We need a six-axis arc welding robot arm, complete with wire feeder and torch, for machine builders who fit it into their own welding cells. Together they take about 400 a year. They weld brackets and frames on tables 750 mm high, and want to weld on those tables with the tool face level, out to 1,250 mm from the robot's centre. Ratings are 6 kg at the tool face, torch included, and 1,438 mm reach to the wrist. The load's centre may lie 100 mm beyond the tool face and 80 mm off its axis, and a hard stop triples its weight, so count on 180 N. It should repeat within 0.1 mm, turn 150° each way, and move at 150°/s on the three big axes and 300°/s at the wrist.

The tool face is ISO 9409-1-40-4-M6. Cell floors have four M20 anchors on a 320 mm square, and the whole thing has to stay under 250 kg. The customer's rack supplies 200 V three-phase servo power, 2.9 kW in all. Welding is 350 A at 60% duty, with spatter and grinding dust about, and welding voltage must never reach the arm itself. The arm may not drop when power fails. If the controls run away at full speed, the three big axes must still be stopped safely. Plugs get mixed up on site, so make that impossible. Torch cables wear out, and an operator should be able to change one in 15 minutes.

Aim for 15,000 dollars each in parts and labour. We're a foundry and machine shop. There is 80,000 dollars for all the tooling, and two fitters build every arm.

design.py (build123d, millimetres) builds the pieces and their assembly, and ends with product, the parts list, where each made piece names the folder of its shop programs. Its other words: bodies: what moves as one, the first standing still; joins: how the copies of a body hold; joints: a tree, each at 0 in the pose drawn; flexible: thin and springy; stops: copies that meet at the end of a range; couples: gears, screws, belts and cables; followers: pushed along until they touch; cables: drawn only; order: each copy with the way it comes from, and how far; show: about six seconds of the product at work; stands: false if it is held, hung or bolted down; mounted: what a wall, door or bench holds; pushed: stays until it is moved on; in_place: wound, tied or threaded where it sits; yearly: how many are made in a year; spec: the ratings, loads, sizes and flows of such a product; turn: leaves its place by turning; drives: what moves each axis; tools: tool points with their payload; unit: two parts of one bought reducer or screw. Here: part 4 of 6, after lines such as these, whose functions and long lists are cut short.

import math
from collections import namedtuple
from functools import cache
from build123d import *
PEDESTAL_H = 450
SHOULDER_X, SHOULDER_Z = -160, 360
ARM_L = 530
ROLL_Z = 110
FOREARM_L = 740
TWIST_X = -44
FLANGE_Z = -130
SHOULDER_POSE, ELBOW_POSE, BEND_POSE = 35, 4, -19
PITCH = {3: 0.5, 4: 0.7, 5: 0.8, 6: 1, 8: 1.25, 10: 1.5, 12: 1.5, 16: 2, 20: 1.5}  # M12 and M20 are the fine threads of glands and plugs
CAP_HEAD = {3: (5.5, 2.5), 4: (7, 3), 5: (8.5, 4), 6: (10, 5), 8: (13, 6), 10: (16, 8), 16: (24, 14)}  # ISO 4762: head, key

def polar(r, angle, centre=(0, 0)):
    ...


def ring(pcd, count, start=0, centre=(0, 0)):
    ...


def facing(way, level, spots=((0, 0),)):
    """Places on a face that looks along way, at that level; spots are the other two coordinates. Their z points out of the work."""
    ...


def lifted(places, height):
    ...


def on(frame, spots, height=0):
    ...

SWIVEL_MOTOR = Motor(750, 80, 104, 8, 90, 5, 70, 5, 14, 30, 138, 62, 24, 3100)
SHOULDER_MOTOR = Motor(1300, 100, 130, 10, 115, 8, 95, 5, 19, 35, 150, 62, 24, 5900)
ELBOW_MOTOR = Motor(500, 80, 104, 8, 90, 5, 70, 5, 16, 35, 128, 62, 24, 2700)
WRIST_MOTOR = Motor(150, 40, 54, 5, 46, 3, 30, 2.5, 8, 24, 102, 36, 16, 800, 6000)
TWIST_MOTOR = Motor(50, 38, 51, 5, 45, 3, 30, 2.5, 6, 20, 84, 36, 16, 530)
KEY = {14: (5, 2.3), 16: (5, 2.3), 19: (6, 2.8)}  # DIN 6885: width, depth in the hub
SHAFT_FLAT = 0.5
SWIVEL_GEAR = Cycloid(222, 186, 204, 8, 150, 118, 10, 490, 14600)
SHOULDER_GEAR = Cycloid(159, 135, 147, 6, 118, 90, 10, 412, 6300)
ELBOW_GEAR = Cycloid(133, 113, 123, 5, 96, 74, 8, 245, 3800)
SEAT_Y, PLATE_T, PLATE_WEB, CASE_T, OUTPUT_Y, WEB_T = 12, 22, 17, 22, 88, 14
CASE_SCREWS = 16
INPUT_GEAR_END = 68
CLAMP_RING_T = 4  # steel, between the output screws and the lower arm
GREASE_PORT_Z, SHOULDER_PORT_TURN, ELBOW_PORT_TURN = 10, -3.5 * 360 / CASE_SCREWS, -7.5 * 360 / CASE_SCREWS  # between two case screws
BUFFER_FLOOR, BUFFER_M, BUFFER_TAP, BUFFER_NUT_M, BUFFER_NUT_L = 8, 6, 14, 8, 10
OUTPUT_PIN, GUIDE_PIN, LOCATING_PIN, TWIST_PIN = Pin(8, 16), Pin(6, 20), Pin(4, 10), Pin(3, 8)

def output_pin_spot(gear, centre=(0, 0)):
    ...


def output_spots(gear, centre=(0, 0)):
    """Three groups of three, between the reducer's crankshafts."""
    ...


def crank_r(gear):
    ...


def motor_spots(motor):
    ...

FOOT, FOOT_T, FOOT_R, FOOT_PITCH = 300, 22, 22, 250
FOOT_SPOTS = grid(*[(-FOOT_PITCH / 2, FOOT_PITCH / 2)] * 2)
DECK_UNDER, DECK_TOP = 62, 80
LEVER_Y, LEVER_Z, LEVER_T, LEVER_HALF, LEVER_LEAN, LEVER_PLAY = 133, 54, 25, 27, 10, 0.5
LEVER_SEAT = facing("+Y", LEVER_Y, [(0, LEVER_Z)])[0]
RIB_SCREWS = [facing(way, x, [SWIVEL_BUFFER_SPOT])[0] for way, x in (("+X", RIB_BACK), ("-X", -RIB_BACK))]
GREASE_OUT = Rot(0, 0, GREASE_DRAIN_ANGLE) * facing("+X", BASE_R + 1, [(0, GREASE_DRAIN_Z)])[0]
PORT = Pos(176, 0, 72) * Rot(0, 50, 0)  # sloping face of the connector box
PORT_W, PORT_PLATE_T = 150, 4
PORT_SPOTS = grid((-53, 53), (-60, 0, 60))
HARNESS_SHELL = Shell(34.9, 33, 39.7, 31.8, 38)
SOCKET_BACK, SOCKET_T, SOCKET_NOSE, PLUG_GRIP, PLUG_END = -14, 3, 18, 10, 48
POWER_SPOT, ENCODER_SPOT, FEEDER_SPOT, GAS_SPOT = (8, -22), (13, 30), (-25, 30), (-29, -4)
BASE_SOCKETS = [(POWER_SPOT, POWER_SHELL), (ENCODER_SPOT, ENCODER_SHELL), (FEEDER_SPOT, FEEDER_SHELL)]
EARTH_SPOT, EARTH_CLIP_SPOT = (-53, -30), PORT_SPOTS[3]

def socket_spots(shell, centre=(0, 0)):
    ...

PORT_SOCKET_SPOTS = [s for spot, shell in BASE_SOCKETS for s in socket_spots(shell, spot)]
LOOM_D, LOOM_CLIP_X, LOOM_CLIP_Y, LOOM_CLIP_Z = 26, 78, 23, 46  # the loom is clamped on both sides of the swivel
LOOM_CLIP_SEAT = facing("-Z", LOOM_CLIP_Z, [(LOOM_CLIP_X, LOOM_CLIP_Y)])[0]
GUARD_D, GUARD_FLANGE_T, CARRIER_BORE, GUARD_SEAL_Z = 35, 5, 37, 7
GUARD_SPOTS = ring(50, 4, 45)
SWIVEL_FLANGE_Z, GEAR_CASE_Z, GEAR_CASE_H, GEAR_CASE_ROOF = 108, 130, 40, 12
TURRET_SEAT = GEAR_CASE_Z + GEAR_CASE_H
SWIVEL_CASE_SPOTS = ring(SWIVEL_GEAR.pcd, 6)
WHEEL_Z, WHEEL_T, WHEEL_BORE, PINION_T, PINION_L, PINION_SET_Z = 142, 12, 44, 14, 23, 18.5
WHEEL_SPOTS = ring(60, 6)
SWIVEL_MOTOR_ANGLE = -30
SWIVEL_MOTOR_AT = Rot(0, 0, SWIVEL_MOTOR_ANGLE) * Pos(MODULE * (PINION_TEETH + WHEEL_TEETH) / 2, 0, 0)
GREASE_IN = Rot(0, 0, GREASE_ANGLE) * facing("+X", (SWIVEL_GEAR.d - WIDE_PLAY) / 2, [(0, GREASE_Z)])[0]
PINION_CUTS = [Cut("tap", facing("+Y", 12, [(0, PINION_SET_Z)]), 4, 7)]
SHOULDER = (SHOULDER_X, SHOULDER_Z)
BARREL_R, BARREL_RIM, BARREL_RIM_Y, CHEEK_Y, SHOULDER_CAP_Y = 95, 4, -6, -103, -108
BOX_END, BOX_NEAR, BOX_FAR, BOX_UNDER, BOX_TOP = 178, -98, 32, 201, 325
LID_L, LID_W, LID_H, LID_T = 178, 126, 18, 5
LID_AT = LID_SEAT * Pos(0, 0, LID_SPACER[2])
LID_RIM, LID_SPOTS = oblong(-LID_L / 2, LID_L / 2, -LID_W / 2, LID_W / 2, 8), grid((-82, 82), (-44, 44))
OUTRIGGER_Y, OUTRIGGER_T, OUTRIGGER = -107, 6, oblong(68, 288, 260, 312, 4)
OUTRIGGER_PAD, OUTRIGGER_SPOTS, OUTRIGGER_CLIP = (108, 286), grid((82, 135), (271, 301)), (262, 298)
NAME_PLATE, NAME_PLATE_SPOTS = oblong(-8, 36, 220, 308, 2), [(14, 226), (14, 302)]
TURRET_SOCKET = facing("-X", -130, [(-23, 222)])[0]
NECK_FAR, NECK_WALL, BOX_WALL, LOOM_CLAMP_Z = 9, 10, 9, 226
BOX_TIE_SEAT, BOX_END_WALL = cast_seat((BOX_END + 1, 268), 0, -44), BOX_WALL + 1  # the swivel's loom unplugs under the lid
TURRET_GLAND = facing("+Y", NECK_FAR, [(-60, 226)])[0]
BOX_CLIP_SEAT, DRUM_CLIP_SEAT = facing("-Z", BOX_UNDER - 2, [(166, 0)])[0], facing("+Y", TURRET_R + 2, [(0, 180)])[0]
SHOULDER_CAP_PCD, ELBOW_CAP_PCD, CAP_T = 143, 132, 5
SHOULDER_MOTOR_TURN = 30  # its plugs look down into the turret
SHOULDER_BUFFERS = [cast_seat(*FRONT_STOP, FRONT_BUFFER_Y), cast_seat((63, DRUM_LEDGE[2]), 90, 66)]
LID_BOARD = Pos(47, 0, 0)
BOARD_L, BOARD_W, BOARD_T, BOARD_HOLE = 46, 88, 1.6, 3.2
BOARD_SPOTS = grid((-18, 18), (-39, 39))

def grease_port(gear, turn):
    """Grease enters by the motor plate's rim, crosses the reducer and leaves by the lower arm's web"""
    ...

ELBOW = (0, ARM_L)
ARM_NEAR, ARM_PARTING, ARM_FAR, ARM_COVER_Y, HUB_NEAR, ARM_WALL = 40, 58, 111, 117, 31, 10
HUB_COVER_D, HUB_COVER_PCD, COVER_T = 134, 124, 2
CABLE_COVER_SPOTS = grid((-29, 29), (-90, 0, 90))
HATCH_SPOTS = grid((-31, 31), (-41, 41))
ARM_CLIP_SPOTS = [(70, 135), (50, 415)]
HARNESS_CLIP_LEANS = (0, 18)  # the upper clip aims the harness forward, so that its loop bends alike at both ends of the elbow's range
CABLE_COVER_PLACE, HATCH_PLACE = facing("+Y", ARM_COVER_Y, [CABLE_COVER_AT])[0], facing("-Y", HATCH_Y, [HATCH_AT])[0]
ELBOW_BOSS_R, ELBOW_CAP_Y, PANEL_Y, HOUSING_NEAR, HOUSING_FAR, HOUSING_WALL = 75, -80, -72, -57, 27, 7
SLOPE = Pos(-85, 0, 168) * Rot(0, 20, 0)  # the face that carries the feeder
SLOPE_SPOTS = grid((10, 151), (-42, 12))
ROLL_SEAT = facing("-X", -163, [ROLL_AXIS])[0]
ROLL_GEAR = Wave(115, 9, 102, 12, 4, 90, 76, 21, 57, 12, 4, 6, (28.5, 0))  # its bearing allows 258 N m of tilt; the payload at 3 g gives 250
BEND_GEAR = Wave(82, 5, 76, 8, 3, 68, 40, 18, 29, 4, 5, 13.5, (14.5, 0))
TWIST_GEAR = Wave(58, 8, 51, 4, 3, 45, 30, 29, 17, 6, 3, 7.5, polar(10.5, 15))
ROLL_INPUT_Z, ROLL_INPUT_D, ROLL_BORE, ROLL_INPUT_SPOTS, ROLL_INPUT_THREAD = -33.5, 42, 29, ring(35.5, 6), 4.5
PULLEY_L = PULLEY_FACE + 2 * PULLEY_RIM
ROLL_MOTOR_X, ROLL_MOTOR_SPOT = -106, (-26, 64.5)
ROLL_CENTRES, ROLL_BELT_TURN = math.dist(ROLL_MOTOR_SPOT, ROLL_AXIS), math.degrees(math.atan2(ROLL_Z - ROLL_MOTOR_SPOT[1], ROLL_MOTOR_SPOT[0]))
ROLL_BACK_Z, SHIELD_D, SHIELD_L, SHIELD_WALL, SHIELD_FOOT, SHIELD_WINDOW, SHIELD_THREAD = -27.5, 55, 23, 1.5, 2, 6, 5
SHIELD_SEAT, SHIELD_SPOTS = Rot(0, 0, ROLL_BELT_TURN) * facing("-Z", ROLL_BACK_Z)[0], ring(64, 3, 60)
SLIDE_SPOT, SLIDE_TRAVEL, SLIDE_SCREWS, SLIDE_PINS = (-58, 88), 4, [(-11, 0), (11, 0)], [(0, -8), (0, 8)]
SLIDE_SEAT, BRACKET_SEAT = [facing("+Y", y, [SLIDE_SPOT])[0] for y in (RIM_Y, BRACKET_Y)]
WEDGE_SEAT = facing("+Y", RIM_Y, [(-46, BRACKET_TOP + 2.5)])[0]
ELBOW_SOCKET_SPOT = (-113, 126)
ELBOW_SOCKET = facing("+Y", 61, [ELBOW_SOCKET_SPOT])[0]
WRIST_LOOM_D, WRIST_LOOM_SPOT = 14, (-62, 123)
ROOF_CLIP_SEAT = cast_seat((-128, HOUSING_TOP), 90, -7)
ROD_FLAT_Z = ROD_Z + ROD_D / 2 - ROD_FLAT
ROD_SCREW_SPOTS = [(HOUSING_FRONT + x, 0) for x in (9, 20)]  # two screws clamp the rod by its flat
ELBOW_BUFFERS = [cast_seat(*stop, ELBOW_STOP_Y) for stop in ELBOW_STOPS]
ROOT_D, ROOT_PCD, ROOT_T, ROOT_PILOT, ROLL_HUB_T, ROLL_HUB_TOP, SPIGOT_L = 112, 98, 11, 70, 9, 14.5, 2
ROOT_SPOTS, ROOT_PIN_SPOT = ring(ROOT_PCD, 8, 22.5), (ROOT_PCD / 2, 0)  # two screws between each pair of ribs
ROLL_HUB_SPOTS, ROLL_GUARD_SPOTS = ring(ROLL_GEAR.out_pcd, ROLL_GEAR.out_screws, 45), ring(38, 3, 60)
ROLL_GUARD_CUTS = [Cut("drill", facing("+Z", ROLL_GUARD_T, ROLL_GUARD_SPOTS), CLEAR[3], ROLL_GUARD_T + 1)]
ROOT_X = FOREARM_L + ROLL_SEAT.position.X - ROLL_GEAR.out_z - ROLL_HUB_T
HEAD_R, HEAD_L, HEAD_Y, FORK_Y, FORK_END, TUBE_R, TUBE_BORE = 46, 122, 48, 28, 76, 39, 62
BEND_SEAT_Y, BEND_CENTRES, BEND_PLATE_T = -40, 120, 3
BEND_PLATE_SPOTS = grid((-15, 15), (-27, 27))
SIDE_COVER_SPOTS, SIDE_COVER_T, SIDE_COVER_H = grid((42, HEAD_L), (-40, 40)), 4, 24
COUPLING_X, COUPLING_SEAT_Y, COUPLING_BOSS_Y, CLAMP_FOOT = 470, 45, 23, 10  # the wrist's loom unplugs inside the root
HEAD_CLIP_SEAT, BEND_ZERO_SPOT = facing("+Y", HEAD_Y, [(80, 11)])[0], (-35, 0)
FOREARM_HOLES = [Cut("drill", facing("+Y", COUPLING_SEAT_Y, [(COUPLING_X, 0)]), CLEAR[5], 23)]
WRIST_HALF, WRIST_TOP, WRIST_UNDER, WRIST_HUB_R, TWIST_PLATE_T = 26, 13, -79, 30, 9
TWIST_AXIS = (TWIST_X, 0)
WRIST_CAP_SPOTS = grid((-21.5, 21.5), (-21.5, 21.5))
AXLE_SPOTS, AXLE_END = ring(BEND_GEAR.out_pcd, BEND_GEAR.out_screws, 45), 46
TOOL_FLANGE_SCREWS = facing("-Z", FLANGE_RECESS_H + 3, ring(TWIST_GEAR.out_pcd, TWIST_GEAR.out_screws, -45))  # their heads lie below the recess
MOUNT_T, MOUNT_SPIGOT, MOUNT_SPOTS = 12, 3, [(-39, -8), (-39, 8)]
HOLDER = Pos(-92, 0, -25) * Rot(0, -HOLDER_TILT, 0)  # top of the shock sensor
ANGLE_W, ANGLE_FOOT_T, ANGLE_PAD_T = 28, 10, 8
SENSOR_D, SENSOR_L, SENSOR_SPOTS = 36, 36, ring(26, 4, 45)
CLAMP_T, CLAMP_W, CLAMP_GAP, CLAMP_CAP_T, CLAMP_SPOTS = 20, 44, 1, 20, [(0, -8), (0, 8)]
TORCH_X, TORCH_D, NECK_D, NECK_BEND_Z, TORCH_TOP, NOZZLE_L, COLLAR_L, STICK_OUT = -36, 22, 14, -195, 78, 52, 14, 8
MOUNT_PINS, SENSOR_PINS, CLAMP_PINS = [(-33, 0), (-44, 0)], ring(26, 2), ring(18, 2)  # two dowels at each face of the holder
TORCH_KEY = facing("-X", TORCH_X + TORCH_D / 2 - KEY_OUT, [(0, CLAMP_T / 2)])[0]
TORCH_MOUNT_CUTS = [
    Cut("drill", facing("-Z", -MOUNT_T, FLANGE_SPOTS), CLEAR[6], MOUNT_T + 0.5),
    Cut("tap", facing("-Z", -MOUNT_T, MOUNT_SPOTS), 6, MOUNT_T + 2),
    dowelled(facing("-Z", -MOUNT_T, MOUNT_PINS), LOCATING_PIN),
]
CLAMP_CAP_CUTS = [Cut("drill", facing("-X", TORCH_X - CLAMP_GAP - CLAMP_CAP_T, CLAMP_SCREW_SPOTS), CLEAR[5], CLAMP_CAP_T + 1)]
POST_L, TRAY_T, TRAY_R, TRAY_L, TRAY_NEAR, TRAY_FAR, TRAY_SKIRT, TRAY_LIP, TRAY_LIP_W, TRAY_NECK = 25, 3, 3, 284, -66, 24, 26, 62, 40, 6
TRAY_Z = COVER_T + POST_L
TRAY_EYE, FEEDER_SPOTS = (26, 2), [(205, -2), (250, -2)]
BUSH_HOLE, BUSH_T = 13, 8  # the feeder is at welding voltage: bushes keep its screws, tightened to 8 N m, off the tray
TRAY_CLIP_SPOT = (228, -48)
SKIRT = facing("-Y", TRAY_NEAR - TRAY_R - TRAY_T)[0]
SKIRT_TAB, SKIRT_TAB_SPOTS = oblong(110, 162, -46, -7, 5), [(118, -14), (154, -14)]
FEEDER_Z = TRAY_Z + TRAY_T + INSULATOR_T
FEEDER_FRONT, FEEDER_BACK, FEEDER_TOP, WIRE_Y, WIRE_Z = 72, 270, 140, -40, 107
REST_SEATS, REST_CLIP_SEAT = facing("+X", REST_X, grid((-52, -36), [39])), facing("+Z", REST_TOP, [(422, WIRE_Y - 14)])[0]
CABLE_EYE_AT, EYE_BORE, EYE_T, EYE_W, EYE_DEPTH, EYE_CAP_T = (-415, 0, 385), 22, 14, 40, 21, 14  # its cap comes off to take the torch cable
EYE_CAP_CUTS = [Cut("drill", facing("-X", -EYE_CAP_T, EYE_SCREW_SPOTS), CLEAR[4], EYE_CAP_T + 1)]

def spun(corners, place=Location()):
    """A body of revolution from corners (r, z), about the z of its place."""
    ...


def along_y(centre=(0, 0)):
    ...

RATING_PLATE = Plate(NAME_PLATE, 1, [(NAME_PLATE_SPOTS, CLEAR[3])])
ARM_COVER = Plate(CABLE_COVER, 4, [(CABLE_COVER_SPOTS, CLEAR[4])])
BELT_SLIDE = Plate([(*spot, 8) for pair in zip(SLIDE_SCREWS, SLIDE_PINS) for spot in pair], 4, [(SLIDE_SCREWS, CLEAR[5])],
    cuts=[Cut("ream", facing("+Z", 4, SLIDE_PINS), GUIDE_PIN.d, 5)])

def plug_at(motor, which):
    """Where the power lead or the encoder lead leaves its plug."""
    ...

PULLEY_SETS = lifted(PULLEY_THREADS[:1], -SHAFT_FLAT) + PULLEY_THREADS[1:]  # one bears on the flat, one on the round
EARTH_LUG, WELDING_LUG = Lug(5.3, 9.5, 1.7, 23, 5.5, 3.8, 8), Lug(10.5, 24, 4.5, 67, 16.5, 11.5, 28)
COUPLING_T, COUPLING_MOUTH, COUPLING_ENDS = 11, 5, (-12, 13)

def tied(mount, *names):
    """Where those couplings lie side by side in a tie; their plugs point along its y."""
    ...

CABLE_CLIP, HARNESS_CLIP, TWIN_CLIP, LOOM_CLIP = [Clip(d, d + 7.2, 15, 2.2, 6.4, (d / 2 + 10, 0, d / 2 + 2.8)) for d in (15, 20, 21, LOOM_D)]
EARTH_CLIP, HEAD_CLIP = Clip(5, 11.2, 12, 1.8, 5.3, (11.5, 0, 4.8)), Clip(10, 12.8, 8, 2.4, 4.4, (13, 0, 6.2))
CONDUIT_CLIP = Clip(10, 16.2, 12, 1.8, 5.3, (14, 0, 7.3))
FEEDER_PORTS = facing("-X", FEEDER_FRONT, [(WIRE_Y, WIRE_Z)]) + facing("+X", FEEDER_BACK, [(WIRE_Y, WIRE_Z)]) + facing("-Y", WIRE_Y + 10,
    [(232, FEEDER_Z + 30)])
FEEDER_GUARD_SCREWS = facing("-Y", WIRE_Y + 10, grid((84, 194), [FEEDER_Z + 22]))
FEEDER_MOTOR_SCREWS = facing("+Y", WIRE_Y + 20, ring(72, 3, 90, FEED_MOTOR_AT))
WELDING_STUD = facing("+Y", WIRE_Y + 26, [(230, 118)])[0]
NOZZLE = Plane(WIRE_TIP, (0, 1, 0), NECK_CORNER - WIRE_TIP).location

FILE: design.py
def make_nozzle():
    return spun([(0, 0), (0.6, 0), (0.6, STICK_OUT + 1), (2.5, STICK_OUT + 1), (3, 30), (5.5, 30), (5, STICK_OUT), (6.2, STICK_OUT), (8, 26),
        (8, STICK_OUT + NOZZLE_L), (0, STICK_OUT + NOZZLE_L)], NOZZLE)


# ---- Standard fasteners
def hex_socket(key, top, depth):
    add(Solid.extrude(Face(Wire.make_polygon([(*p, top) for p in ring(2 * key / math.sqrt(3), 6)])), (0, 0, -depth)), mode=Mode.SUBTRACT)


STANDARD = {"Cap screw": "ISO4762", "Button screw": "ISO7380", "Set screw": "ISO4026", "Cone screw": "ISO4027"}


@cache
def make_screw(name):
    kind, size = name.split(" M")
    m, length = map(int, size.split("x"))
    head, key = CAP_HEAD[m]
    shank = [(0, -length), (0.39 * m, -length), (m / 2, 0.11 * m - length), (m / 2, 0)]
    with BuildPart() as part:
        if kind == "Cap screw":
            add(spun(shank + [(head / 2, 0), (head / 2, 0.9 * m), (head / 2 - 0.1 * m, m), (0, m)]))
            hex_socket(key, m, 0.55 * m)
        elif kind == "Button screw":
            add(spun(shank + [(0.95 * m, 0), (0.95 * m, 0.1 * m), (0.75 * m, 0.36 * m), (0.42 * m, 0.55 * m), (0, 0.55 * m)]))
            hex_socket(0.625 * m, 0.55 * m, 0.35 * m)
        else:
            point = [(0, -length), (m / 8, -length), (m / 2, 3 * m / 8 - length)] if kind == "Cone screw" else shank[:3]
            add(spun(point + [(m / 2, 0), (0, 0)]))
            hex_socket(m / 2, 0, m / 2)
    return part.part


# ISO 7089; M8 is ISO 7093, and M5 is DIN 6798 without its teeth
WASHER = {5: (5.3, 10, 0.6), 8: (8.4, 24, 2), 10: (10.5, 20, 2), 16: (17, 30, 3)}
SPRING_WASHER = (10.5, 23, 2.5)  # DIN 6796, pressed flat


def over_washers(places, m):
    return lifted(places, WASHER[m][2])


def washer(bore, d, t):
    return spun([(bore / 2, 0), (d / 2, 0), (d / 2, t), (bore / 2, t)])


def make_nut():
    with BuildPart() as part:
        with BuildSketch():
            RegularPolygon(6.5, 6, major_radius=False)
            Circle(4, mode=Mode.SUBTRACT)
        extrude(amount=6.8)
    return part.part


# ---- Where everything stands
FLOOR = Location()
BASE = Pos(0, 0, PEDESTAL_H)  # the turret's too
ARM = BASE * Pos(SHOULDER_X, 0, SHOULDER_Z) * Rot(0, SHOULDER_POSE, 0)
HOUSING = ARM * Pos(0, 0, ARM_L) * Rot(0, ELBOW_POSE, 0)
FORE = HOUSING * Pos(-FOREARM_L, 0, ROLL_Z)
WRIST = FORE * Rot(0, BEND_POSE, 0)
TOOL = WRIST * Pos(TWIST_X, 0, FLANGE_Z)
FLIP, BELOW = Rot(180, 0, 0), (0, 0, -1)
PORT_AT = BASE * PORT
SWIVEL_DRIVE = BASE * SWIVEL_MOTOR_AT * Pos(0, 0, TURRET_SEAT) * Rot(0, 0, -90) * FLIP
SWIVEL_WHEEL = BASE * Rot(0, 0, SWIVEL_MOTOR_ANGLE)
PINION_AT = SWIVEL_DRIVE * FLIP * Pos(0, 0, WHEEL_Z - 1 - TURRET_SEAT)
SHOULDER_DRIVE = BASE * facing("+Y", SEAT_Y, [SHOULDER])[0] * Rot(0, 0, SHOULDER_MOTOR_TURN)
ELBOW_DRIVE = HOUSING * facing("+Y", SEAT_Y)[0] * Rot(0, 0, 180)
SHOULDER_OUT, ELBOW_OUT = [ARM * p for p in facing("+Y", SEAT_Y, [(0, 0), ELBOW])]
HUB_COVERS = lifted([SHOULDER_OUT, ELBOW_OUT], ARM_COVER_Y - SEAT_Y)
ARM_CLIPS = [ARM * p for p in facing("+Y", ARM_COVER_Y, ARM_CLIP_SPOTS)]
HARNESS_CLIPS = [p * Rot(0, 0, 180 - lean) for p, lean in zip(lifted(ARM_CLIPS, TWIN_CLIP.t), HARNESS_CLIP_LEANS)]
OUTRIGGER_AT = BASE * facing("-Y", OUTRIGGER_Y)[0]
TURRET_CLIP = OUTRIGGER_AT * Pos(*OUTRIGGER_CLIP, OUTRIGGER_T) * Rot(0, 0, -90)
TURRET_CLIPS = [TURRET_CLIP, BASE * BOX_CLIP_SEAT * Rot(0, 0, 180), BASE * DRUM_CLIP_SEAT * Rot(0, 0, -90)]
LOOM_CLIP_AT = BASE * LOOM_CLIP_SEAT * Rot(0, 0, 90)
HEAD_CLIP_AT = FORE * HEAD_CLIP_SEAT * Rot(0, 0, -90)
LOOM_CLAMP = BASE * facing("-Y", BOX_FAR - BOX_WALL, [(0, LOOM_CLAMP_Z)])[0]
WRIST_LOOM_CLAMP = HOUSING * facing("-Y", HOUSING_FAR - HOUSING_WALL, [WRIST_LOOM_SPOT])[0] * Rot(0, 0, 90)
BOX_TIE = BASE * BOX_TIE_SEAT * Rot(0, 180, 0) * Pos(0, 0, BOX_END_WALL)
ROOT_TIE = FORE * facing("-Y", COUPLING_BOSS_Y, [(COUPLING_X, 0)])[0] * Rot(0, 0, -90)
BOX_COUPLINGS, ROOT_COUPLINGS = tied(BOX_TIE, "Elbow power", "Wrist", "Signal"), tied(ROOT_TIE, "Wrist", "Signal")
LEVER_AT = BASE * LEVER_SEAT * Pos(0, 0, LEVER_PLAY / 2) * Rot(0, 0, 180 + LEVER_LEAN)
SHOULDER_CAP_AT = BASE * facing("-Y", SHOULDER_CAP_Y, [SHOULDER])[0]
ELBOW_CAP_AT = HOUSING * facing("-Y", ELBOW_CAP_Y)[0]
BOARD_AT = BASE * LID_AT * LID_BOARD * FLIP
ROLL_UNIT = HOUSING * ROLL_SEAT
ROLL_OUT = ROLL_UNIT * Pos(0, 0, ROLL_GEAR.out_z)
ROLL_PULLEY_AT = ROLL_UNIT * Pos(0, 0, ROLL_INPUT_Z - PULLEY_L)
ROLL_DRIVE = HOUSING * facing("-X", ROLL_MOTOR_X, [ROLL_MOTOR_SPOT])[0] * Rot(0, 0, -90)
ROLL_MOTOR_PULLEY = ROLL_DRIVE * Pos(0, 0, ROLL_MOTOR_X - ROLL_SEAT.position.X + ROLL_INPUT_Z - PULLEY_L)
ROLL_BELT_AT = ROLL_PULLEY_AT * Rot(0, 0, ROLL_BELT_TURN)
SHIELD_AT = ROLL_UNIT * SHIELD_SEAT
BEND_UNIT = FORE * facing("-Y", BEND_SEAT_Y)[0] * FLIP
BEND_OUT = WRIST * facing("-Y", BEND_SEAT_Y)[0] * FLIP
BEND_DRIVE = FORE * facing("-Y", BEND_SEAT_Y, [(BEND_CENTRES, 0)])[0]
BEND_PULLEYS = on(BEND_UNIT, [(0, 0), (BEND_CENTRES, 0)], -BEND_GEAR.flange - 0.6 - PULLEY_L)
SIDE_COVERS = [FORE * facing(way, y)[0] for way, y in (("-Y", -HEAD_Y), ("+Y", HEAD_Y))]
AXLE_AT = WRIST * along_y()
TWIST_DRIVE = WRIST * facing("-Z", WRIST_UNDER + SPIGOT_L, [TWIST_AXIS])[0]
TWIST_UNIT = TWIST_DRIVE * Pos(0, 0, TWIST_PLATE_T + SPIGOT_L)
WRIST_CAP_AT = WRIST * Pos(TWIST_X, 0, WRIST_TOP)
SENSOR_AT = TOOL * HOLDER
CLAMP_AT = SENSOR_AT * Pos(0, 0, -SENSOR_L - CLAMP_T)
FEED = HOUSING * SLOPE
TRAY = FEED * Pos(0, 0, TRAY_Z)
CONDUIT_CLIP_AT = TRAY * REST_CLIP_SEAT * Rot(0, 0, 90)
EYE_AT = HOUSING * Pos(*CABLE_EYE_AT) * Rot(0, 90, 0)
EYE_SIDE = EYE_AT * Pos(0, 0, -EYE_T / 2)
ROOF_CLIP, TRAY_CLIP = HOUSING * ROOF_CLIP_SEAT * Rot(0, 0, 40), FEED * facing("-Z", TRAY_Z, [TRAY_CLIP_SPOT])[0] * Rot(0, 0, -90)
SLIDE_AT, OUTLET_AT = HOUSING * SLIDE_SEAT, FEED * FEEDER_PORTS[0]
PORT_SOCKETS = on(PORT_AT, [spot for spot, _ in BASE_SOCKETS], PORT_PLATE_T)
HARNESS_SOCKETS = [BASE * TURRET_SOCKET, HOUSING * ELBOW_SOCKET]
TURRET_PLUG = HARNESS_SOCKETS[0] * Rot(0, 0, 50)
GEAR_CASE_AT = BASE * Pos(0, 0, GEAR_CASE_Z)
HUB_WEBS = lifted([SHOULDER_OUT, ELBOW_OUT], OUTPUT_Y + WEB_T - SEAT_Y)
GREASE_NIPPLES = [GEAR_CASE_AT * GREASE_IN, SHOULDER_DRIVE * grease_port(SHOULDER_GEAR, SHOULDER_PORT_TURN),
    ELBOW_DRIVE * grease_port(ELBOW_GEAR, ELBOW_PORT_TURN)]
GREASE_PLUGS = [BASE * GREASE_OUT * Pos(0, 0, -1.5),
    *[web * Pos(crank_r(gear), 0, 0) for web, gear in zip(HUB_WEBS, (SHOULDER_GEAR, ELBOW_GEAR))]]
ROLL_GUARD_AT = ROLL_OUT * Pos(0, 0, ROLL_HUB_TOP)
EARTH_LUG_AT = PORT_AT * Pos(*EARTH_SPOT, PORT_PLATE_T) * Rot(0, 0, -55)
EARTH_CLIP_AT = PORT_AT * Pos(*EARTH_CLIP_SPOT, PORT_PLATE_T) * Rot(0, 0, 90)
WELDING_LUG_AT = FEED * WELDING_STUD
FOOT_WASHERS = on(BASE, FOOT_SPOTS, FOOT_T)
FEEDER_WASHERS = [FEED * p for p in facing("-Z", TRAY_Z - BUSH_T, FEEDER_SPOTS)]
EARTH_WASHERS, STUD_WASHERS = lifted([EARTH_LUG_AT], EARTH_LUG.t), lifted([WELDING_LUG_AT], WELDING_LUG.t)


def each(places, piece):
    return [place * piece for place in places]


def within(frame, places):
    return [frame * p for p in places]


BUFFERS = {"turret": within(BASE, SHOULDER_BUFFERS), "elbow housing": within(HOUSING, ELBOW_BUFFERS)}
OUTPUT_PINS = [*on(BASE, output_pin_spot(SWIVEL_GEAR), DECK_TOP), *on(SHOULDER_OUT, output_pin_spot(SHOULDER_GEAR), OUTPUT_Y - SEAT_Y),
    *on(ELBOW_OUT, output_pin_spot(ELBOW_GEAR), OUTPUT_Y - SEAT_Y)]
LOCATING_PINS = [  # the piece that they are pressed into, and their places
    ("Roll hub", on(ROLL_OUT, [ROOT_PIN_SPOT], ROLL_HUB_T)), ("Torch mount", on(TOOL, MOUNT_PINS, -MOUNT_T)),
    ("Shock sensor", on(SENSOR_AT, SENSOR_PINS) + on(SENSOR_AT, CLAMP_PINS, -SENSOR_L)),
    ("Torch clamp", lifted([CLAMP_AT * TORCH_KEY], -LOCATING_PIN.length / 2))]
# Cap screws are class 12.9, button screws 10.9. All go in with medium thread locker, but for the two on cable lugs.
SCREWS = {  # what they hold: size, body, the seats of their heads
    "foot": ("Cap screw M16x45", "base", over_washers(FOOT_WASHERS, 16)),
    "swivel carrier": ("Cap screw M10x35", "base", within(BASE, facing("-Z", DECK_UNDER, output_spots(SWIVEL_GEAR)))),
    "guard tube": ("Cap screw M4x12", "base", within(BASE, facing("-Z", DECK_UNDER - GUARD_FLANGE_T, GUARD_SPOTS))),
    "connector plate": ("Button screw M5x10", "base", on(PORT_AT, [spot for spot in PORT_SPOTS if spot != EARTH_CLIP_SPOT], PORT_PLATE_T)),
    "earth clip": ("Button screw M5x12", "base", lifted([EARTH_CLIP_AT], EARTH_CLIP.t)),
    "earth": ("Cap screw M5x14", "base", over_washers(EARTH_WASHERS, 5)),
    "base sockets": ("Button screw M3x8", "base", on(PORT_AT, PORT_SOCKET_SPOTS, PORT_PLATE_T + SOCKET_T)),
    "loom clip": ("Button screw M6x12", "base", lifted([LOOM_CLIP_AT], LOOM_CLIP.t)),
    "swivel buffers": ("Cap screw M8x25", "base", within(BASE, RIB_SCREWS)),
    **{f"{body} buffers": ("Cap screw M6x20", body, lifted(places, BUFFER_FLOOR)) for body, places in BUFFERS.items()},
    **{f"{body} socket": ("Button screw M3x8", body, on(place, socket_spots(HARNESS_SHELL), SOCKET_T))
        for body, place in zip(("turret", "elbow housing"), HARNESS_SOCKETS)},
    "turret loom": ("Button screw M5x16", "turret", lifted([LOOM_CLAMP * FLIP], BOX_WALL)),
    "box couplings": ("Button screw M5x16", "turret", [BASE * BOX_TIE_SEAT]),
    "wrist loom": ("Button screw M5x12", "elbow housing", lifted([WRIST_LOOM_CLAMP * FLIP], HOUSING_WALL)),
    "coupling": ("Cap screw M5x30", "forearm", within(FORE, FOREARM_HOLES[0].places)),
    "head clip": ("Button screw M4x10", "forearm", lifted([HEAD_CLIP_AT], HEAD_CLIP.t)),
    "swivel case": ("Cap screw M8x75", "turret", within(BASE, facing("-Z", SWIVEL_FLANGE_Z, SWIVEL_CASE_SPOTS))),
    "centre gear": ("Cap screw M4x12", "swivel input", on(SWIVEL_WHEEL, WHEEL_SPOTS, WHEEL_Z + WHEEL_T / 2)),
    "pinion": ("Set screw M4x5", "swivel rotor", within(PINION_AT, PINION_CUTS[0].places)),
    "swivel motor": ("Cap screw M5x14", "turret", on(SWIVEL_DRIVE * FLIP, motor_spots(SWIVEL_MOTOR), SWIVEL_MOTOR.flange)),
    "shoulder motor": ("Cap screw M8x20", "turret", on(SHOULDER_DRIVE * FLIP, motor_spots(SHOULDER_MOTOR), SHOULDER_MOTOR.flange)),
    "shoulder input": ("Cap screw M5x45", "shoulder rotor", lifted([SHOULDER_DRIVE], INPUT_GEAR_END)),
    "shoulder case": ("Cap screw M6x55", "turret", on(SHOULDER_DRIVE, ring(SHOULDER_GEAR.pcd, CASE_SCREWS), PLATE_T + CASE_T)),
    "shoulder output": ("Cap screw M10x35", "lower arm", on(HUB_WEBS[0], output_spots(SHOULDER_GEAR), CLAMP_RING_T)),
    "shoulder cap": ("Button screw M4x12", "turret", on(SHOULDER_CAP_AT, ring(SHOULDER_CAP_PCD, 4, 45), CAP_T)),
    "lid": ("Button screw M4x14", "turret", on(BASE * LID_AT, LID_SPOTS, LID_T)),
    "board": ("Button screw M3x8", "turret", on(BOARD_AT, BOARD_SPOTS, BOARD_T)),
    "outrigger": ("Cap screw M6x16", "turret", on(OUTRIGGER_AT, OUTRIGGER_SPOTS, OUTRIGGER_T)),
    "rating plate": ("Button screw M3x6", "turret", within(BASE, facing("-Y", CHEEK_Y - RATING_PLATE.t, NAME_PLATE_SPOTS))),
    "turret clips": ("Button screw M6x12", "turret", lifted(TURRET_CLIPS, CABLE_CLIP.t)),
    "arm clips": ("Button screw M6x16", "lower arm", lifted(HARNESS_CLIPS, HARNESS_CLIP.t)),
    "hub covers": ("Button screw M4x10", "lower arm", [p for cover in HUB_COVERS for p in on(cover, ring(HUB_COVER_PCD, 4, 45), COVER_T)]),
    "arm cover": ("Button screw M4x12", "lower arm", on(ARM * CABLE_COVER_PLACE, CABLE_COVER_SPOTS, ARM_COVER.t)),
    "hatch": ("Button screw M3x8", "lower arm", on(ARM * HATCH_PLACE, HATCH_SPOTS, COVER_T)),
    "elbow motor": ("Cap screw M5x16", "elbow housing", on(ELBOW_DRIVE * FLIP, motor_spots(ELBOW_MOTOR), ELBOW_MOTOR.flange)),
    "elbow input": ("Cap screw M5x45", "elbow rotor", lifted([ELBOW_DRIVE], INPUT_GEAR_END)),
    "elbow case": ("Cap screw M5x55", "elbow housing", on(ELBOW_DRIVE, ring(ELBOW_GEAR.pcd, CASE_SCREWS), PLATE_T + CASE_T)),
    "elbow output": ("Cap screw M8x35", "lower arm", on(HUB_WEBS[1], output_spots(ELBOW_GEAR), CLAMP_RING_T)),
    "elbow cap": ("Button screw M4x12", "elbow housing", on(ELBOW_CAP_AT, ring(ELBOW_CAP_PCD, 4, 45), CAP_T)),
    "roll case": ("Cap screw M4x20", "elbow housing", on(ROLL_UNIT, ring(ROLL_GEAR.pcd, ROLL_GEAR.screws), ROLL_GEAR.flange)),
    "roll pulley": ("Button screw M3x16", "roll input", on(ROLL_PULLEY_AT * FLIP, ROLL_INPUT_SPOTS)),
    "pulley shield": ("Button screw M3x6", "elbow housing", on(SHIELD_AT, SHIELD_SPOTS, SHIELD_FOOT)),
    "roll motor": ("Cap screw M3x8", "elbow housing", on(ROLL_DRIVE * FLIP, motor_spots(WRIST_MOTOR), WRIST_MOTOR.flange)),
    "roll motor pulley": ("Set screw M4x4", "roll rotor", within(ROLL_MOTOR_PULLEY, PULLEY_SETS)),
    "roll bracket": ("Button screw M5x20", "elbow housing", on(SLIDE_AT, SLIDE_SCREWS, BELT_SLIDE.t)),
    "belt wedge": ("Cone screw M8x16", "elbow housing", lifted([HOUSING * WEDGE_SEAT], 2.5)),
    "roll hub": ("Cap screw M4x20", "forearm", on(ROLL_GUARD_AT, ROLL_HUB_SPOTS)),
    "roll guard": ("Cap screw M3x8", "forearm", within(ROLL_GUARD_AT, ROLL_GUARD_CUTS[0].places)),
    "forearm root": ("Cap screw M5x20", "forearm", on(ROLL_OUT, ROOT_SPOTS, ROLL_HUB_T + ROOT_T)),
    "bend case": ("Button screw M3x12", "forearm", on(BEND_UNIT * FLIP, ring(BEND_GEAR.pcd, BEND_GEAR.screws), BEND_GEAR.flange)),
    "bend motor": ("Cap screw M3x8", "forearm", on(BEND_DRIVE * FLIP, motor_spots(WRIST_MOTOR), WRIST_MOTOR.flange)),
    "bend plate": ("Button screw M4x12", "forearm", on(BEND_DRIVE, BEND_PLATE_SPOTS, BEND_PLATE_T)),
    "bend pulley": ("Set screw M4x4", "bend input", within(BEND_PULLEYS[0], PULLEY_SETS)),
    "bend motor pulley": ("Set screw M4x4", "bend rotor", within(BEND_PULLEYS[1], PULLEY_SETS)),
    "side covers": ("Button screw M3x10", "forearm", [p for cover in SIDE_COVERS for p in on(cover, SIDE_COVER_SPOTS, SIDE_COVER_T)]),
    "stub axle": ("Cap screw M5x80", "wrist", on(AXLE_AT, AXLE_SPOTS, AXLE_END)),
    "twist motor": ("Cap screw M3x10", "wrist", on(TWIST_DRIVE * FLIP, motor_spots(TWIST_MOTOR), TWIST_MOTOR.flange)),
    "wave generator": ("Set screw M3x4", "twist rotor", within(TWIST_UNIT, facing("+X", 7 - SHAFT_FLAT, [(0, -3)]))),
    "twist case": ("Cap screw M3x25", "wrist", on(TWIST_UNIT, ring(TWIST_GEAR.pcd, TWIST_GEAR.screws), TWIST_GEAR.flange)),
    "wrist cap": ("Button screw M3x8", "wrist", on(WRIST_CAP_AT, WRIST_CAP_SPOTS, COVER_T)),
    "tool flange": ("Cap screw M3x10", "tool", within(TOOL, TOOL_FLANGE_SCREWS)),
    "torch mount": ("Cap screw M6x22", "tool", within(TOOL, TORCH_MOUNT_CUTS[0].places)),
    "angle bracket": ("Cap screw M6x22", "tool", within(TOOL, facing("-Z", -MOUNT_T - ANGLE_FOOT_T, MOUNT_SPOTS))),
    "shock sensor": ("Cap screw M4x16", "tool", on(SENSOR_AT, SENSOR_SPOTS, ANGLE_PAD_T)),
    "torch clamp": ("Cap screw M5x30", "tool", on(CLAMP_AT * FLIP, CLAMP_SPOTS)),
    "clamp cap": ("Cap screw M5x35", "tool", within(CLAMP_AT, CLAMP_CAP_CUTS[0].places)),
    "tray": ("Button screw M6x40", "elbow housing", on(FEED, SLOPE_SPOTS, TRAY_Z + TRAY_T)),
    "tray clip": ("Button screw M6x8", "elbow housing", lifted([TRAY_CLIP], TWIN_CLIP.t)),
    "roof clip": ("Button screw M6x12", "elbow housing", lifted([ROOF_CLIP], TWIN_CLIP.t)),
    "skirt plate": ("Button screw M5x10", "elbow housing", on(TRAY * SKIRT, SKIRT_TAB_SPOTS, COVER_T)),
    "conduit rest": ("Button screw M5x10", "elbow housing", within(TRAY, lifted(REST_SEATS, TRAY_T))),
    "conduit clip": ("Button screw M5x10", "elbow housing", lifted([CONDUIT_CLIP_AT], CONDUIT_CLIP.t)),
    "feeder guard": ("Cap screw M4x35", "elbow housing", within(FEED, lifted(FEEDER_GUARD_SCREWS, 28))),

    "feeder motor": ("Cap screw M4x35", "elbow housing", within(FEED, lifted(FEEDER_MOTOR_SCREWS, 28))),
    "feeder": ("Cap screw M8x30", "elbow housing", over_washers(FEEDER_WASHERS, 8)),
    "welding stud": ("Cap screw M10x20", "elbow housing", lifted(over_washers(STUD_WASHERS, 10), SPRING_WASHER[2])),
    "rod": ("Set screw M6x12", "elbow housing", on(HOUSING, ROD_SCREW_SPOTS, ROD_FLAT_Z + 12)),
    "eye cap": ("Button screw M4x20", "elbow housing", within(EYE_SIDE, EYE_CAP_CUTS[0].places)),
}


def screws(name):
    return [p * make_screw(name) for size, _, places in SCREWS.values() if size == name for p in places]


def screw_names():
    """The copies that each group of screws gets, in the order of screws()."""
    names, used = {}, {}
    for role, (size, _, places) in SCREWS.items():
        names[role] = [f"{size}-{used.get(size, 0) + k + 1}" for k in range(len(places))]
        used[size] = used.get(size, 0) + len(places)
    return names


def at(frame, *p):
    return (frame * Pos(*p)).position if p else frame.position


def way(frame, *v):
    return (at(frame, *(v or (0, 0, 1))) - frame.position).normalized()


def numbers(v):
    return [round(c, 5) for c in v]


def several(name, last, first=1):
    return [f"{name}-{k}" for k in range(first, last + 1)]


def copies(*names):
    return [n if n[-1].isdigit() else n + "-1" for n in names]


def thread(places, d, length, male=False, pitch=None):
    return [{"male": male, "d": d, "pitch": pitch or PITCH[d], "from": numbers(at(p)), "to": numbers(at(p, 0, 0, -length))} for p in places]


def put(frame, travel, *names, toward=(0, 0, 1)):
    return {"put": [n if n[0] == "@" else copies(n)[0] for n in names], "from": numbers(way(frame, *toward)), "travel": travel}


def drive_in(*roles):
    steps = []
    for role in roles:
        size, _, places = SCREWS[role]
        for name, place in zip(screw_names()[role], places):
            step = put(place, int(size.rpartition("x")[2]) + 2, name)
            if steps and steps[-1]["from"] == step["from"] and steps[-1]["put"][0] in screw_names()[role]:
                steps[-1]["put"].append(name)
            else:
                steps.append(step)
    return steps


def moves(frame, *steps):
    return [numbers(at(frame, *step) - at(frame)) for step in steps]


def put_buffers(body, names):
    return [*[put(place, 10, name) for place, name in zip(BUFFERS[body], names)], *drive_in(f"{body} buffers")]


def coupling_group(group, frame, mount, *couplings):
    """Each coupling, given by its name and copy, is slid into the tie."""
    return {"group": group, "steps": [{"put": copies(mount)},
        *[put(frame, 25, f"{name} socket-{k}", f"{name} plug-{k}", toward=(0, 1, 0)) for name, k in couplings]]}


def motor_step(axis):
    return {"put": copies(f"{axis} motor", f"{axis} rotor", f"{axis} encoder")}


def cycloid_steps(axis, frame, pilot_ring, k):
    """The motor goes in last, from the side of its cap; it is plugged there, and changed that way."""
    role = axis.lower()
    return [
        put(frame, 30, f"{axis} motor plate"), put(frame, 20, f"{axis} O-ring"), put(frame, 20, f"{axis} reducer case", f"{axis} reducer output"),
        *drive_in(f"{role} case"), put(frame, 10, f"Output pin-{k}"), put(GREASE_NIPPLES[k - 1], 25, f"Grease nipple-{k}"),
        {"group": f"{role} motor", "steps": [motor_step(axis), put(frame, 40, pilot_ring), put(frame, 40, f"{axis} input gear"),
            *drive_in(f"{role} input")]},
        put(frame, 200, f"@{role} motor", toward=BELOW), *drive_in(f"{role} motor"),
    ]


def hinge(name, carrier, body, frame, toward=(0, 0, 1), limits=None, pose=0):
    joint = {"name": name, "type": "hinge", "on": carrier, "moves": body, "at": numbers(at(frame)), "axis": numbers(way(frame, *toward))}
    return joint | ({"range": [limit - pose for limit in limits]} if limits else {})


def via(body, frame, *points):
    return [(body, at(frame, *p)) for p in points]


def cable(d, finish, *legs):
    """A cable laid along straight runs between corners, each corner rounded as widely as its neighbours allow."""
    bodies, points = zip(*[corner for leg in legs for corner in leg])
    runs = [b - a for a, b in zip(points, points[1:])]
    turns = [0, *(math.tan(math.radians(a.get_angle(b)) / 2) + 1e-3 for a, b in zip(runs, runs[1:])), 0]
    reach = [0, *(min(runs[k - 1].length / (turns[k - 1] + turns[k]), runs[k].length / (turns[k] + turns[k + 1]), CABLE_BEND * d) * turns[k]
        for k in range(1, len(runs))), 0]
    through = [(bodies[0], points[0], runs[0])]
    for k in range(1, len(runs)):
        through += [(bodies[k], points[k] - runs[k - 1].normalized() * reach[k], runs[k - 1]),
            (bodies[k], points[k] + runs[k].normalized() * reach[k], runs[k])]
    through.append((bodies[-1], points[-1], runs[-1]))
    kept = [a for a, b in zip(through, through[1:]) if (a[1] - b[1]).length > 0.5] + through[-1:]
    return {"d": d, "finish": finish, "through": [[body, numbers(p), numbers(run.normalized())] for body, p, run in kept]}


def loop(d, finish, *stations):
    """A cable that hangs free between stations: body, frame, point and heading."""
    return {"d": d, "finish": finish, "through": [[body, numbers(at(frame, *p)), numbers(way(frame, *heading))] for body, frame, p, heading in stations]}


CABLE_BEND = 3.2  # radius, in diameters
POWER, SIGNAL, FEEDER, GAS, EARTH, RUBBER = "dark grey plastic", "blue plastic", "dark red plastic", "orange plastic", "green plastic", "black rubber"
BOARD_PLUGS = {"controller": (-15, -20), "swivel": (0, 37), "shoulder": (0, -37), "arm": (15, -20)}
T, A, H, F = "turret", "lower arm", "elbow housing", "forearm"


def through_swivel(angle, top, r=8.5):
    """Through the base's clip, the guard tube and the turret's clamp, up to top; angle and r are the lead's place in the loom."""
    x, y = polar(r, angle)
    z = LOOM_CLIP_Z - LOOM_CLIP.eye[2] + x
    return via("base", BASE, (LOOM_CLIP_X + 20, y, z), (x, y, z)) + via(T, BASE, (x, y, top))


def from_base_socket(k, u, v, run):
    return via("base", PORT_SOCKETS[k], (u, v, SOCKET_BACK), (u, v, SOCKET_BACK - run))


def from_board(plug, drop):
    return via(T, BOARD_AT, (*BOARD_PLUGS[plug], BOARD_T), (*BOARD_PLUGS[plug], drop))


def to_turret_socket(u, v, run):
    return via(T, HARNESS_SOCKETS[0], (u, v, SOCKET_BACK - run), (u, v, SOCKET_BACK))


def from_elbow_socket(u, v, run):
    return via(H, HARNESS_SOCKETS[1], (u, v, SOCKET_BACK), (u, v, SOCKET_BACK - run))


def to_plug(body, frame, motor, which, run):
    x, y, z = plug_at(motor, which)
    return via(body, frame, (x, y, z + run) if motor.shaft in KEY else (x + run, y, z), (x, y, z))


def to_coupling(body, place, v, run):
    return via(body, place, (0, v, COUPLING_ENDS[1] + run), (0, v, COUPLING_ENDS[1]))


def from_coupling(body, place, v=0):
    return via(body, place, (0, v, COUPLING_ENDS[0]), (0, v, COUPLING_ENDS[0] - 26))


def to_box_coupling(name, angle, z):
    """Through the swivel, and at that height behind its motor."""
    return through_swivel(angle, z) + via(T, BASE, (42, 17, z)) + to_coupling(T, BOX_COUPLINGS[name], 0, 46)


def through_roll(d, finish, u, y, z, coupling):
    """From the elbow's socket through the clamp, round a slack loop and forward through the roll reducer to its coupling."""
    clamp_y, (clamp_x, clamp_z) = HOUSING_FAR - HOUSING_WALL - CLAMP_FOOT - WRIST_LOOM_D / 2 + y, WRIST_LOOM_SPOT
    run = ELBOW_SOCKET.position.Y + SOCKET_BACK - clamp_y
    return cable(d, finish, from_elbow_socket(u, ELBOW_SOCKET_SPOT[1] - clamp_z - z, run),
        via(H, HOUSING, (16 + z, clamp_y, clamp_z + z), (16 + z, clamp_y, 80 - z), (-25, clamp_y, 80 - z), (-78, y, ROLL_Z - z)),
        via(F, FORE, (ROOT_X - 18, y, -z)), to_coupling(F, coupling, y, 8))


def inner_leads():
    clip_y, power, signal = HEAD_Y + HEAD_CLIP.eye[2], ROOT_COUPLINGS["Wrist"], ROOT_COUPLINGS["Signal"]
    return [
        cable(7, POWER, from_base_socket(0, 10, 3, 12), through_swivel(0, 252, 0), via(T, BASE, (0, -17, 269), (1, -35, 285)),
            via(T, SWIVEL_DRIVE, (40, 12, -121))),
        cable(9, POWER, from_base_socket(0, -2, -2, 69), through_swivel(210, 255, 8), via(T, BASE, (-24, -69, 325)),
            to_plug(T, SHOULDER_DRIVE, SHOULDER_MOTOR, "power", 35)),
        cable(8, POWER, from_base_socket(0, -11, 10, 16), to_box_coupling("Elbow power", 30, 259)),
        cable(8, POWER, from_base_socket(0, 9, 12, 30), to_box_coupling("Wrist", 90, 268)),
        cable(7, FEEDER, from_base_socket(2, 5, -6, 12), via("base", BASE, (121, 7, 23)), to_box_coupling("Signal", 150, 279)),
        cable(8, SIGNAL, from_base_socket(1, -1, -9, 21), via("base", BASE, (140, -34, 50)), through_swivel(330, 261), via(T, BASE, (35, 11, 294)),
            from_board("controller", 25)[::-1]),
        cable(6, GAS, via("base", PORT_AT, (*GAS_SPOT, 24), (*GAS_SPOT, -22)), via("base", BASE, (149, 5, 12)), through_swivel(270, 232),
            via(T, BASE, (-7, -17, 257), (-31, -20, 244)), via(T, BASE * TURRET_GLAND, (0, 0, -28), (0, 0, 20))),
        cable(8, POWER, from_coupling(T, BOX_COUPLINGS["Elbow power"]), via(T, BASE, (50, -81, 236), (-17, -54, 229)), to_turret_socket(-2, 0, 24)),
        cable(8, POWER, from_coupling(T, BOX_COUPLINGS["Wrist"]), via(T, BASE, (50, -81, 250), (-35, -47, 238)), to_turret_socket(5, -6, 7)),
        cable(7, FEEDER, from_coupling(T, BOX_COUPLINGS["Signal"]), via(T, BASE, (48, -80, 262), (-45, -44, 247)), to_turret_socket(-3, -11, 10)),
        cable(4, SIGNAL, from_board("swivel", 26), via(T, BASE, (86, -80, 274), (51, -87, 268)),
            to_plug(T, SWIVEL_DRIVE, SWIVEL_MOTOR, "encoder", 8)),
        cable(4, SIGNAL, from_board("shoulder", 13), via(T, BASE, (32, 1, 302), (0, -3, 302), (-78, -43, 324)),
            to_plug(T, SHOULDER_DRIVE, SHOULDER_MOTOR, "encoder", 24)),
        cable(6, SIGNAL, from_board("arm", 20), via(T, BASE, (128, -7, 305), (37, 14, 301), (5, 6, 287), (-27, -7, 251), (-52, -17, 222)),
            to_turret_socket(4, 4, 34)),
        cable(7, POWER, from_elbow_socket(3, 12, 10), via(H, HOUSING, (-98, -2, 92), (-83, 0, 59), (-72, -6, 42)),
            to_plug(H, ELBOW_DRIVE, ELBOW_MOTOR, "power", 70)),
        cable(4, SIGNAL, from_elbow_socket(9, 11, 35), via(H, HOUSING, (-74, 3, 59), (-72, 2, 48), (-80, -14, -8)),
            to_plug(H, ELBOW_DRIVE, ELBOW_MOTOR, "encoder", 78)),
        cable(6, POWER, from_elbow_socket(5, -5, 41), via(H, HOUSING, (-97, -9, 126)), to_plug(H, ROLL_DRIVE, WRIST_MOTOR, "power", 25)),
        cable(4, SIGNAL, from_elbow_socket(1, -13, 7), via(H, HOUSING, (-107, 7, 145)), to_plug(H, ROLL_DRIVE, WRIST_MOTOR, "encoder", 25)),
        through_roll(6, POWER, 11, 3, -2, power), through_roll(6, POWER, 5, -3, -2, power),
        through_roll(4, SIGNAL, 12, 2, 4, signal), through_roll(4, SIGNAL, 8, -2, 4, signal),
        cable(6, POWER, from_coupling(F, power, 3.5), via(F, FORE, (142, 0, 3), (155, 50, 4)), via(F, BEND_DRIVE, plug_at(WRIST_MOTOR, "power"))),
        cable(4, SIGNAL, from_coupling(F, signal, 3.5), via(F, FORE, (154, 18, -9), (150, 51, -5)), via(F, BEND_DRIVE, plug_at(WRIST_MOTOR, "encoder"))),
        # The twist's leads lie in a slack bight under the side cover, and enter the wrist through the axle's liner.
        cable(6, POWER, from_coupling(F, power, -3.5), via(F, FORE, (205, -11, 14), (155, 10, 11), (134, clip_y, 24), (64, clip_y, 21.5), (31, 62, -44),
            (1.5, 64.5, -1.5)), via("wrist", WRIST, (1.5, -5, -1)), via("wrist", TWIST_DRIVE, plug_at(TWIST_MOTOR, "power"))),
        cable(4, SIGNAL, from_coupling(F, signal, -3.5), via(F, FORE, (178, -15, 6), (125, 25, 32), (90, clip_y, 27), (56, clip_y, 27), (0, 60, 32),
            (-2.5, 62, 2.5)), via("wrist", WRIST, (-2, 5, 3)), via("wrist", TWIST_DRIVE, plug_at(TWIST_MOTOR, "encoder"))),
        *[cable(6, finish, from_elbow_socket(*start), via(H, HOUSING, (-80, y, 135), (-20, y, 128), (34, y, 105), (34, y, 60), (110, y, 60),
            (190, y + 25, 42)), via(H, FEED, (325, y + 25, 20), (315, y + 25, FEEDER_Z + 5), (FEEDER_BACK, y + 25, FEEDER_Z + 5)))
            for finish, start, y in ((RUBBER, (6, -11, 29), -37), (FEEDER, (11, -6, 31), -16))],
    ]


def in_clip(body, place, clip, out=0, ahead=-1):
    """The stations at both ends of a clip's eye; out moves them away from the clip's screw."""
    return [(body, place * Pos(out, ahead * y, 0), clip.eye, (0, ahead, 0)) for y in (-7, 7)]


def along_arm(out):
    """The way that the welding cable and the gas hose share, side by side, from the shoulder to the tray."""
    return [(A, ARM, (45 + out, 140, 0), (0.6, 0, 0.8)), *in_clip(A, ARM_CLIPS[0], TWIN_CLIP, out), (A, ARM, (84 + out, 138, 275), (-0.1, 0, 1)),
        *in_clip(A, ARM_CLIPS[1], TWIN_CLIP, out), (A, ARM, (20 + out, 146, 540 + out / 2), (-0.6, 0.1, 0.8)),
        (H, HOUSING, (-96, 146 + out, 160 + out / 2), (-0.7, -0.3, 0.6)), (H, HOUSING, (-142 - out, 70, 186), (-0.05, -1, 0.1)),
        *in_clip(H, ROOF_CLIP, TWIN_CLIP, -out), (H, FEED, (26, -24 - out, 10), (1, -0.1, 0)), (H, FEED, (150, -23 - out, 12), (1, -0.1, 0)),
        *in_clip(H, TRAY_CLIP, TWIN_CLIP, -out, 1)]
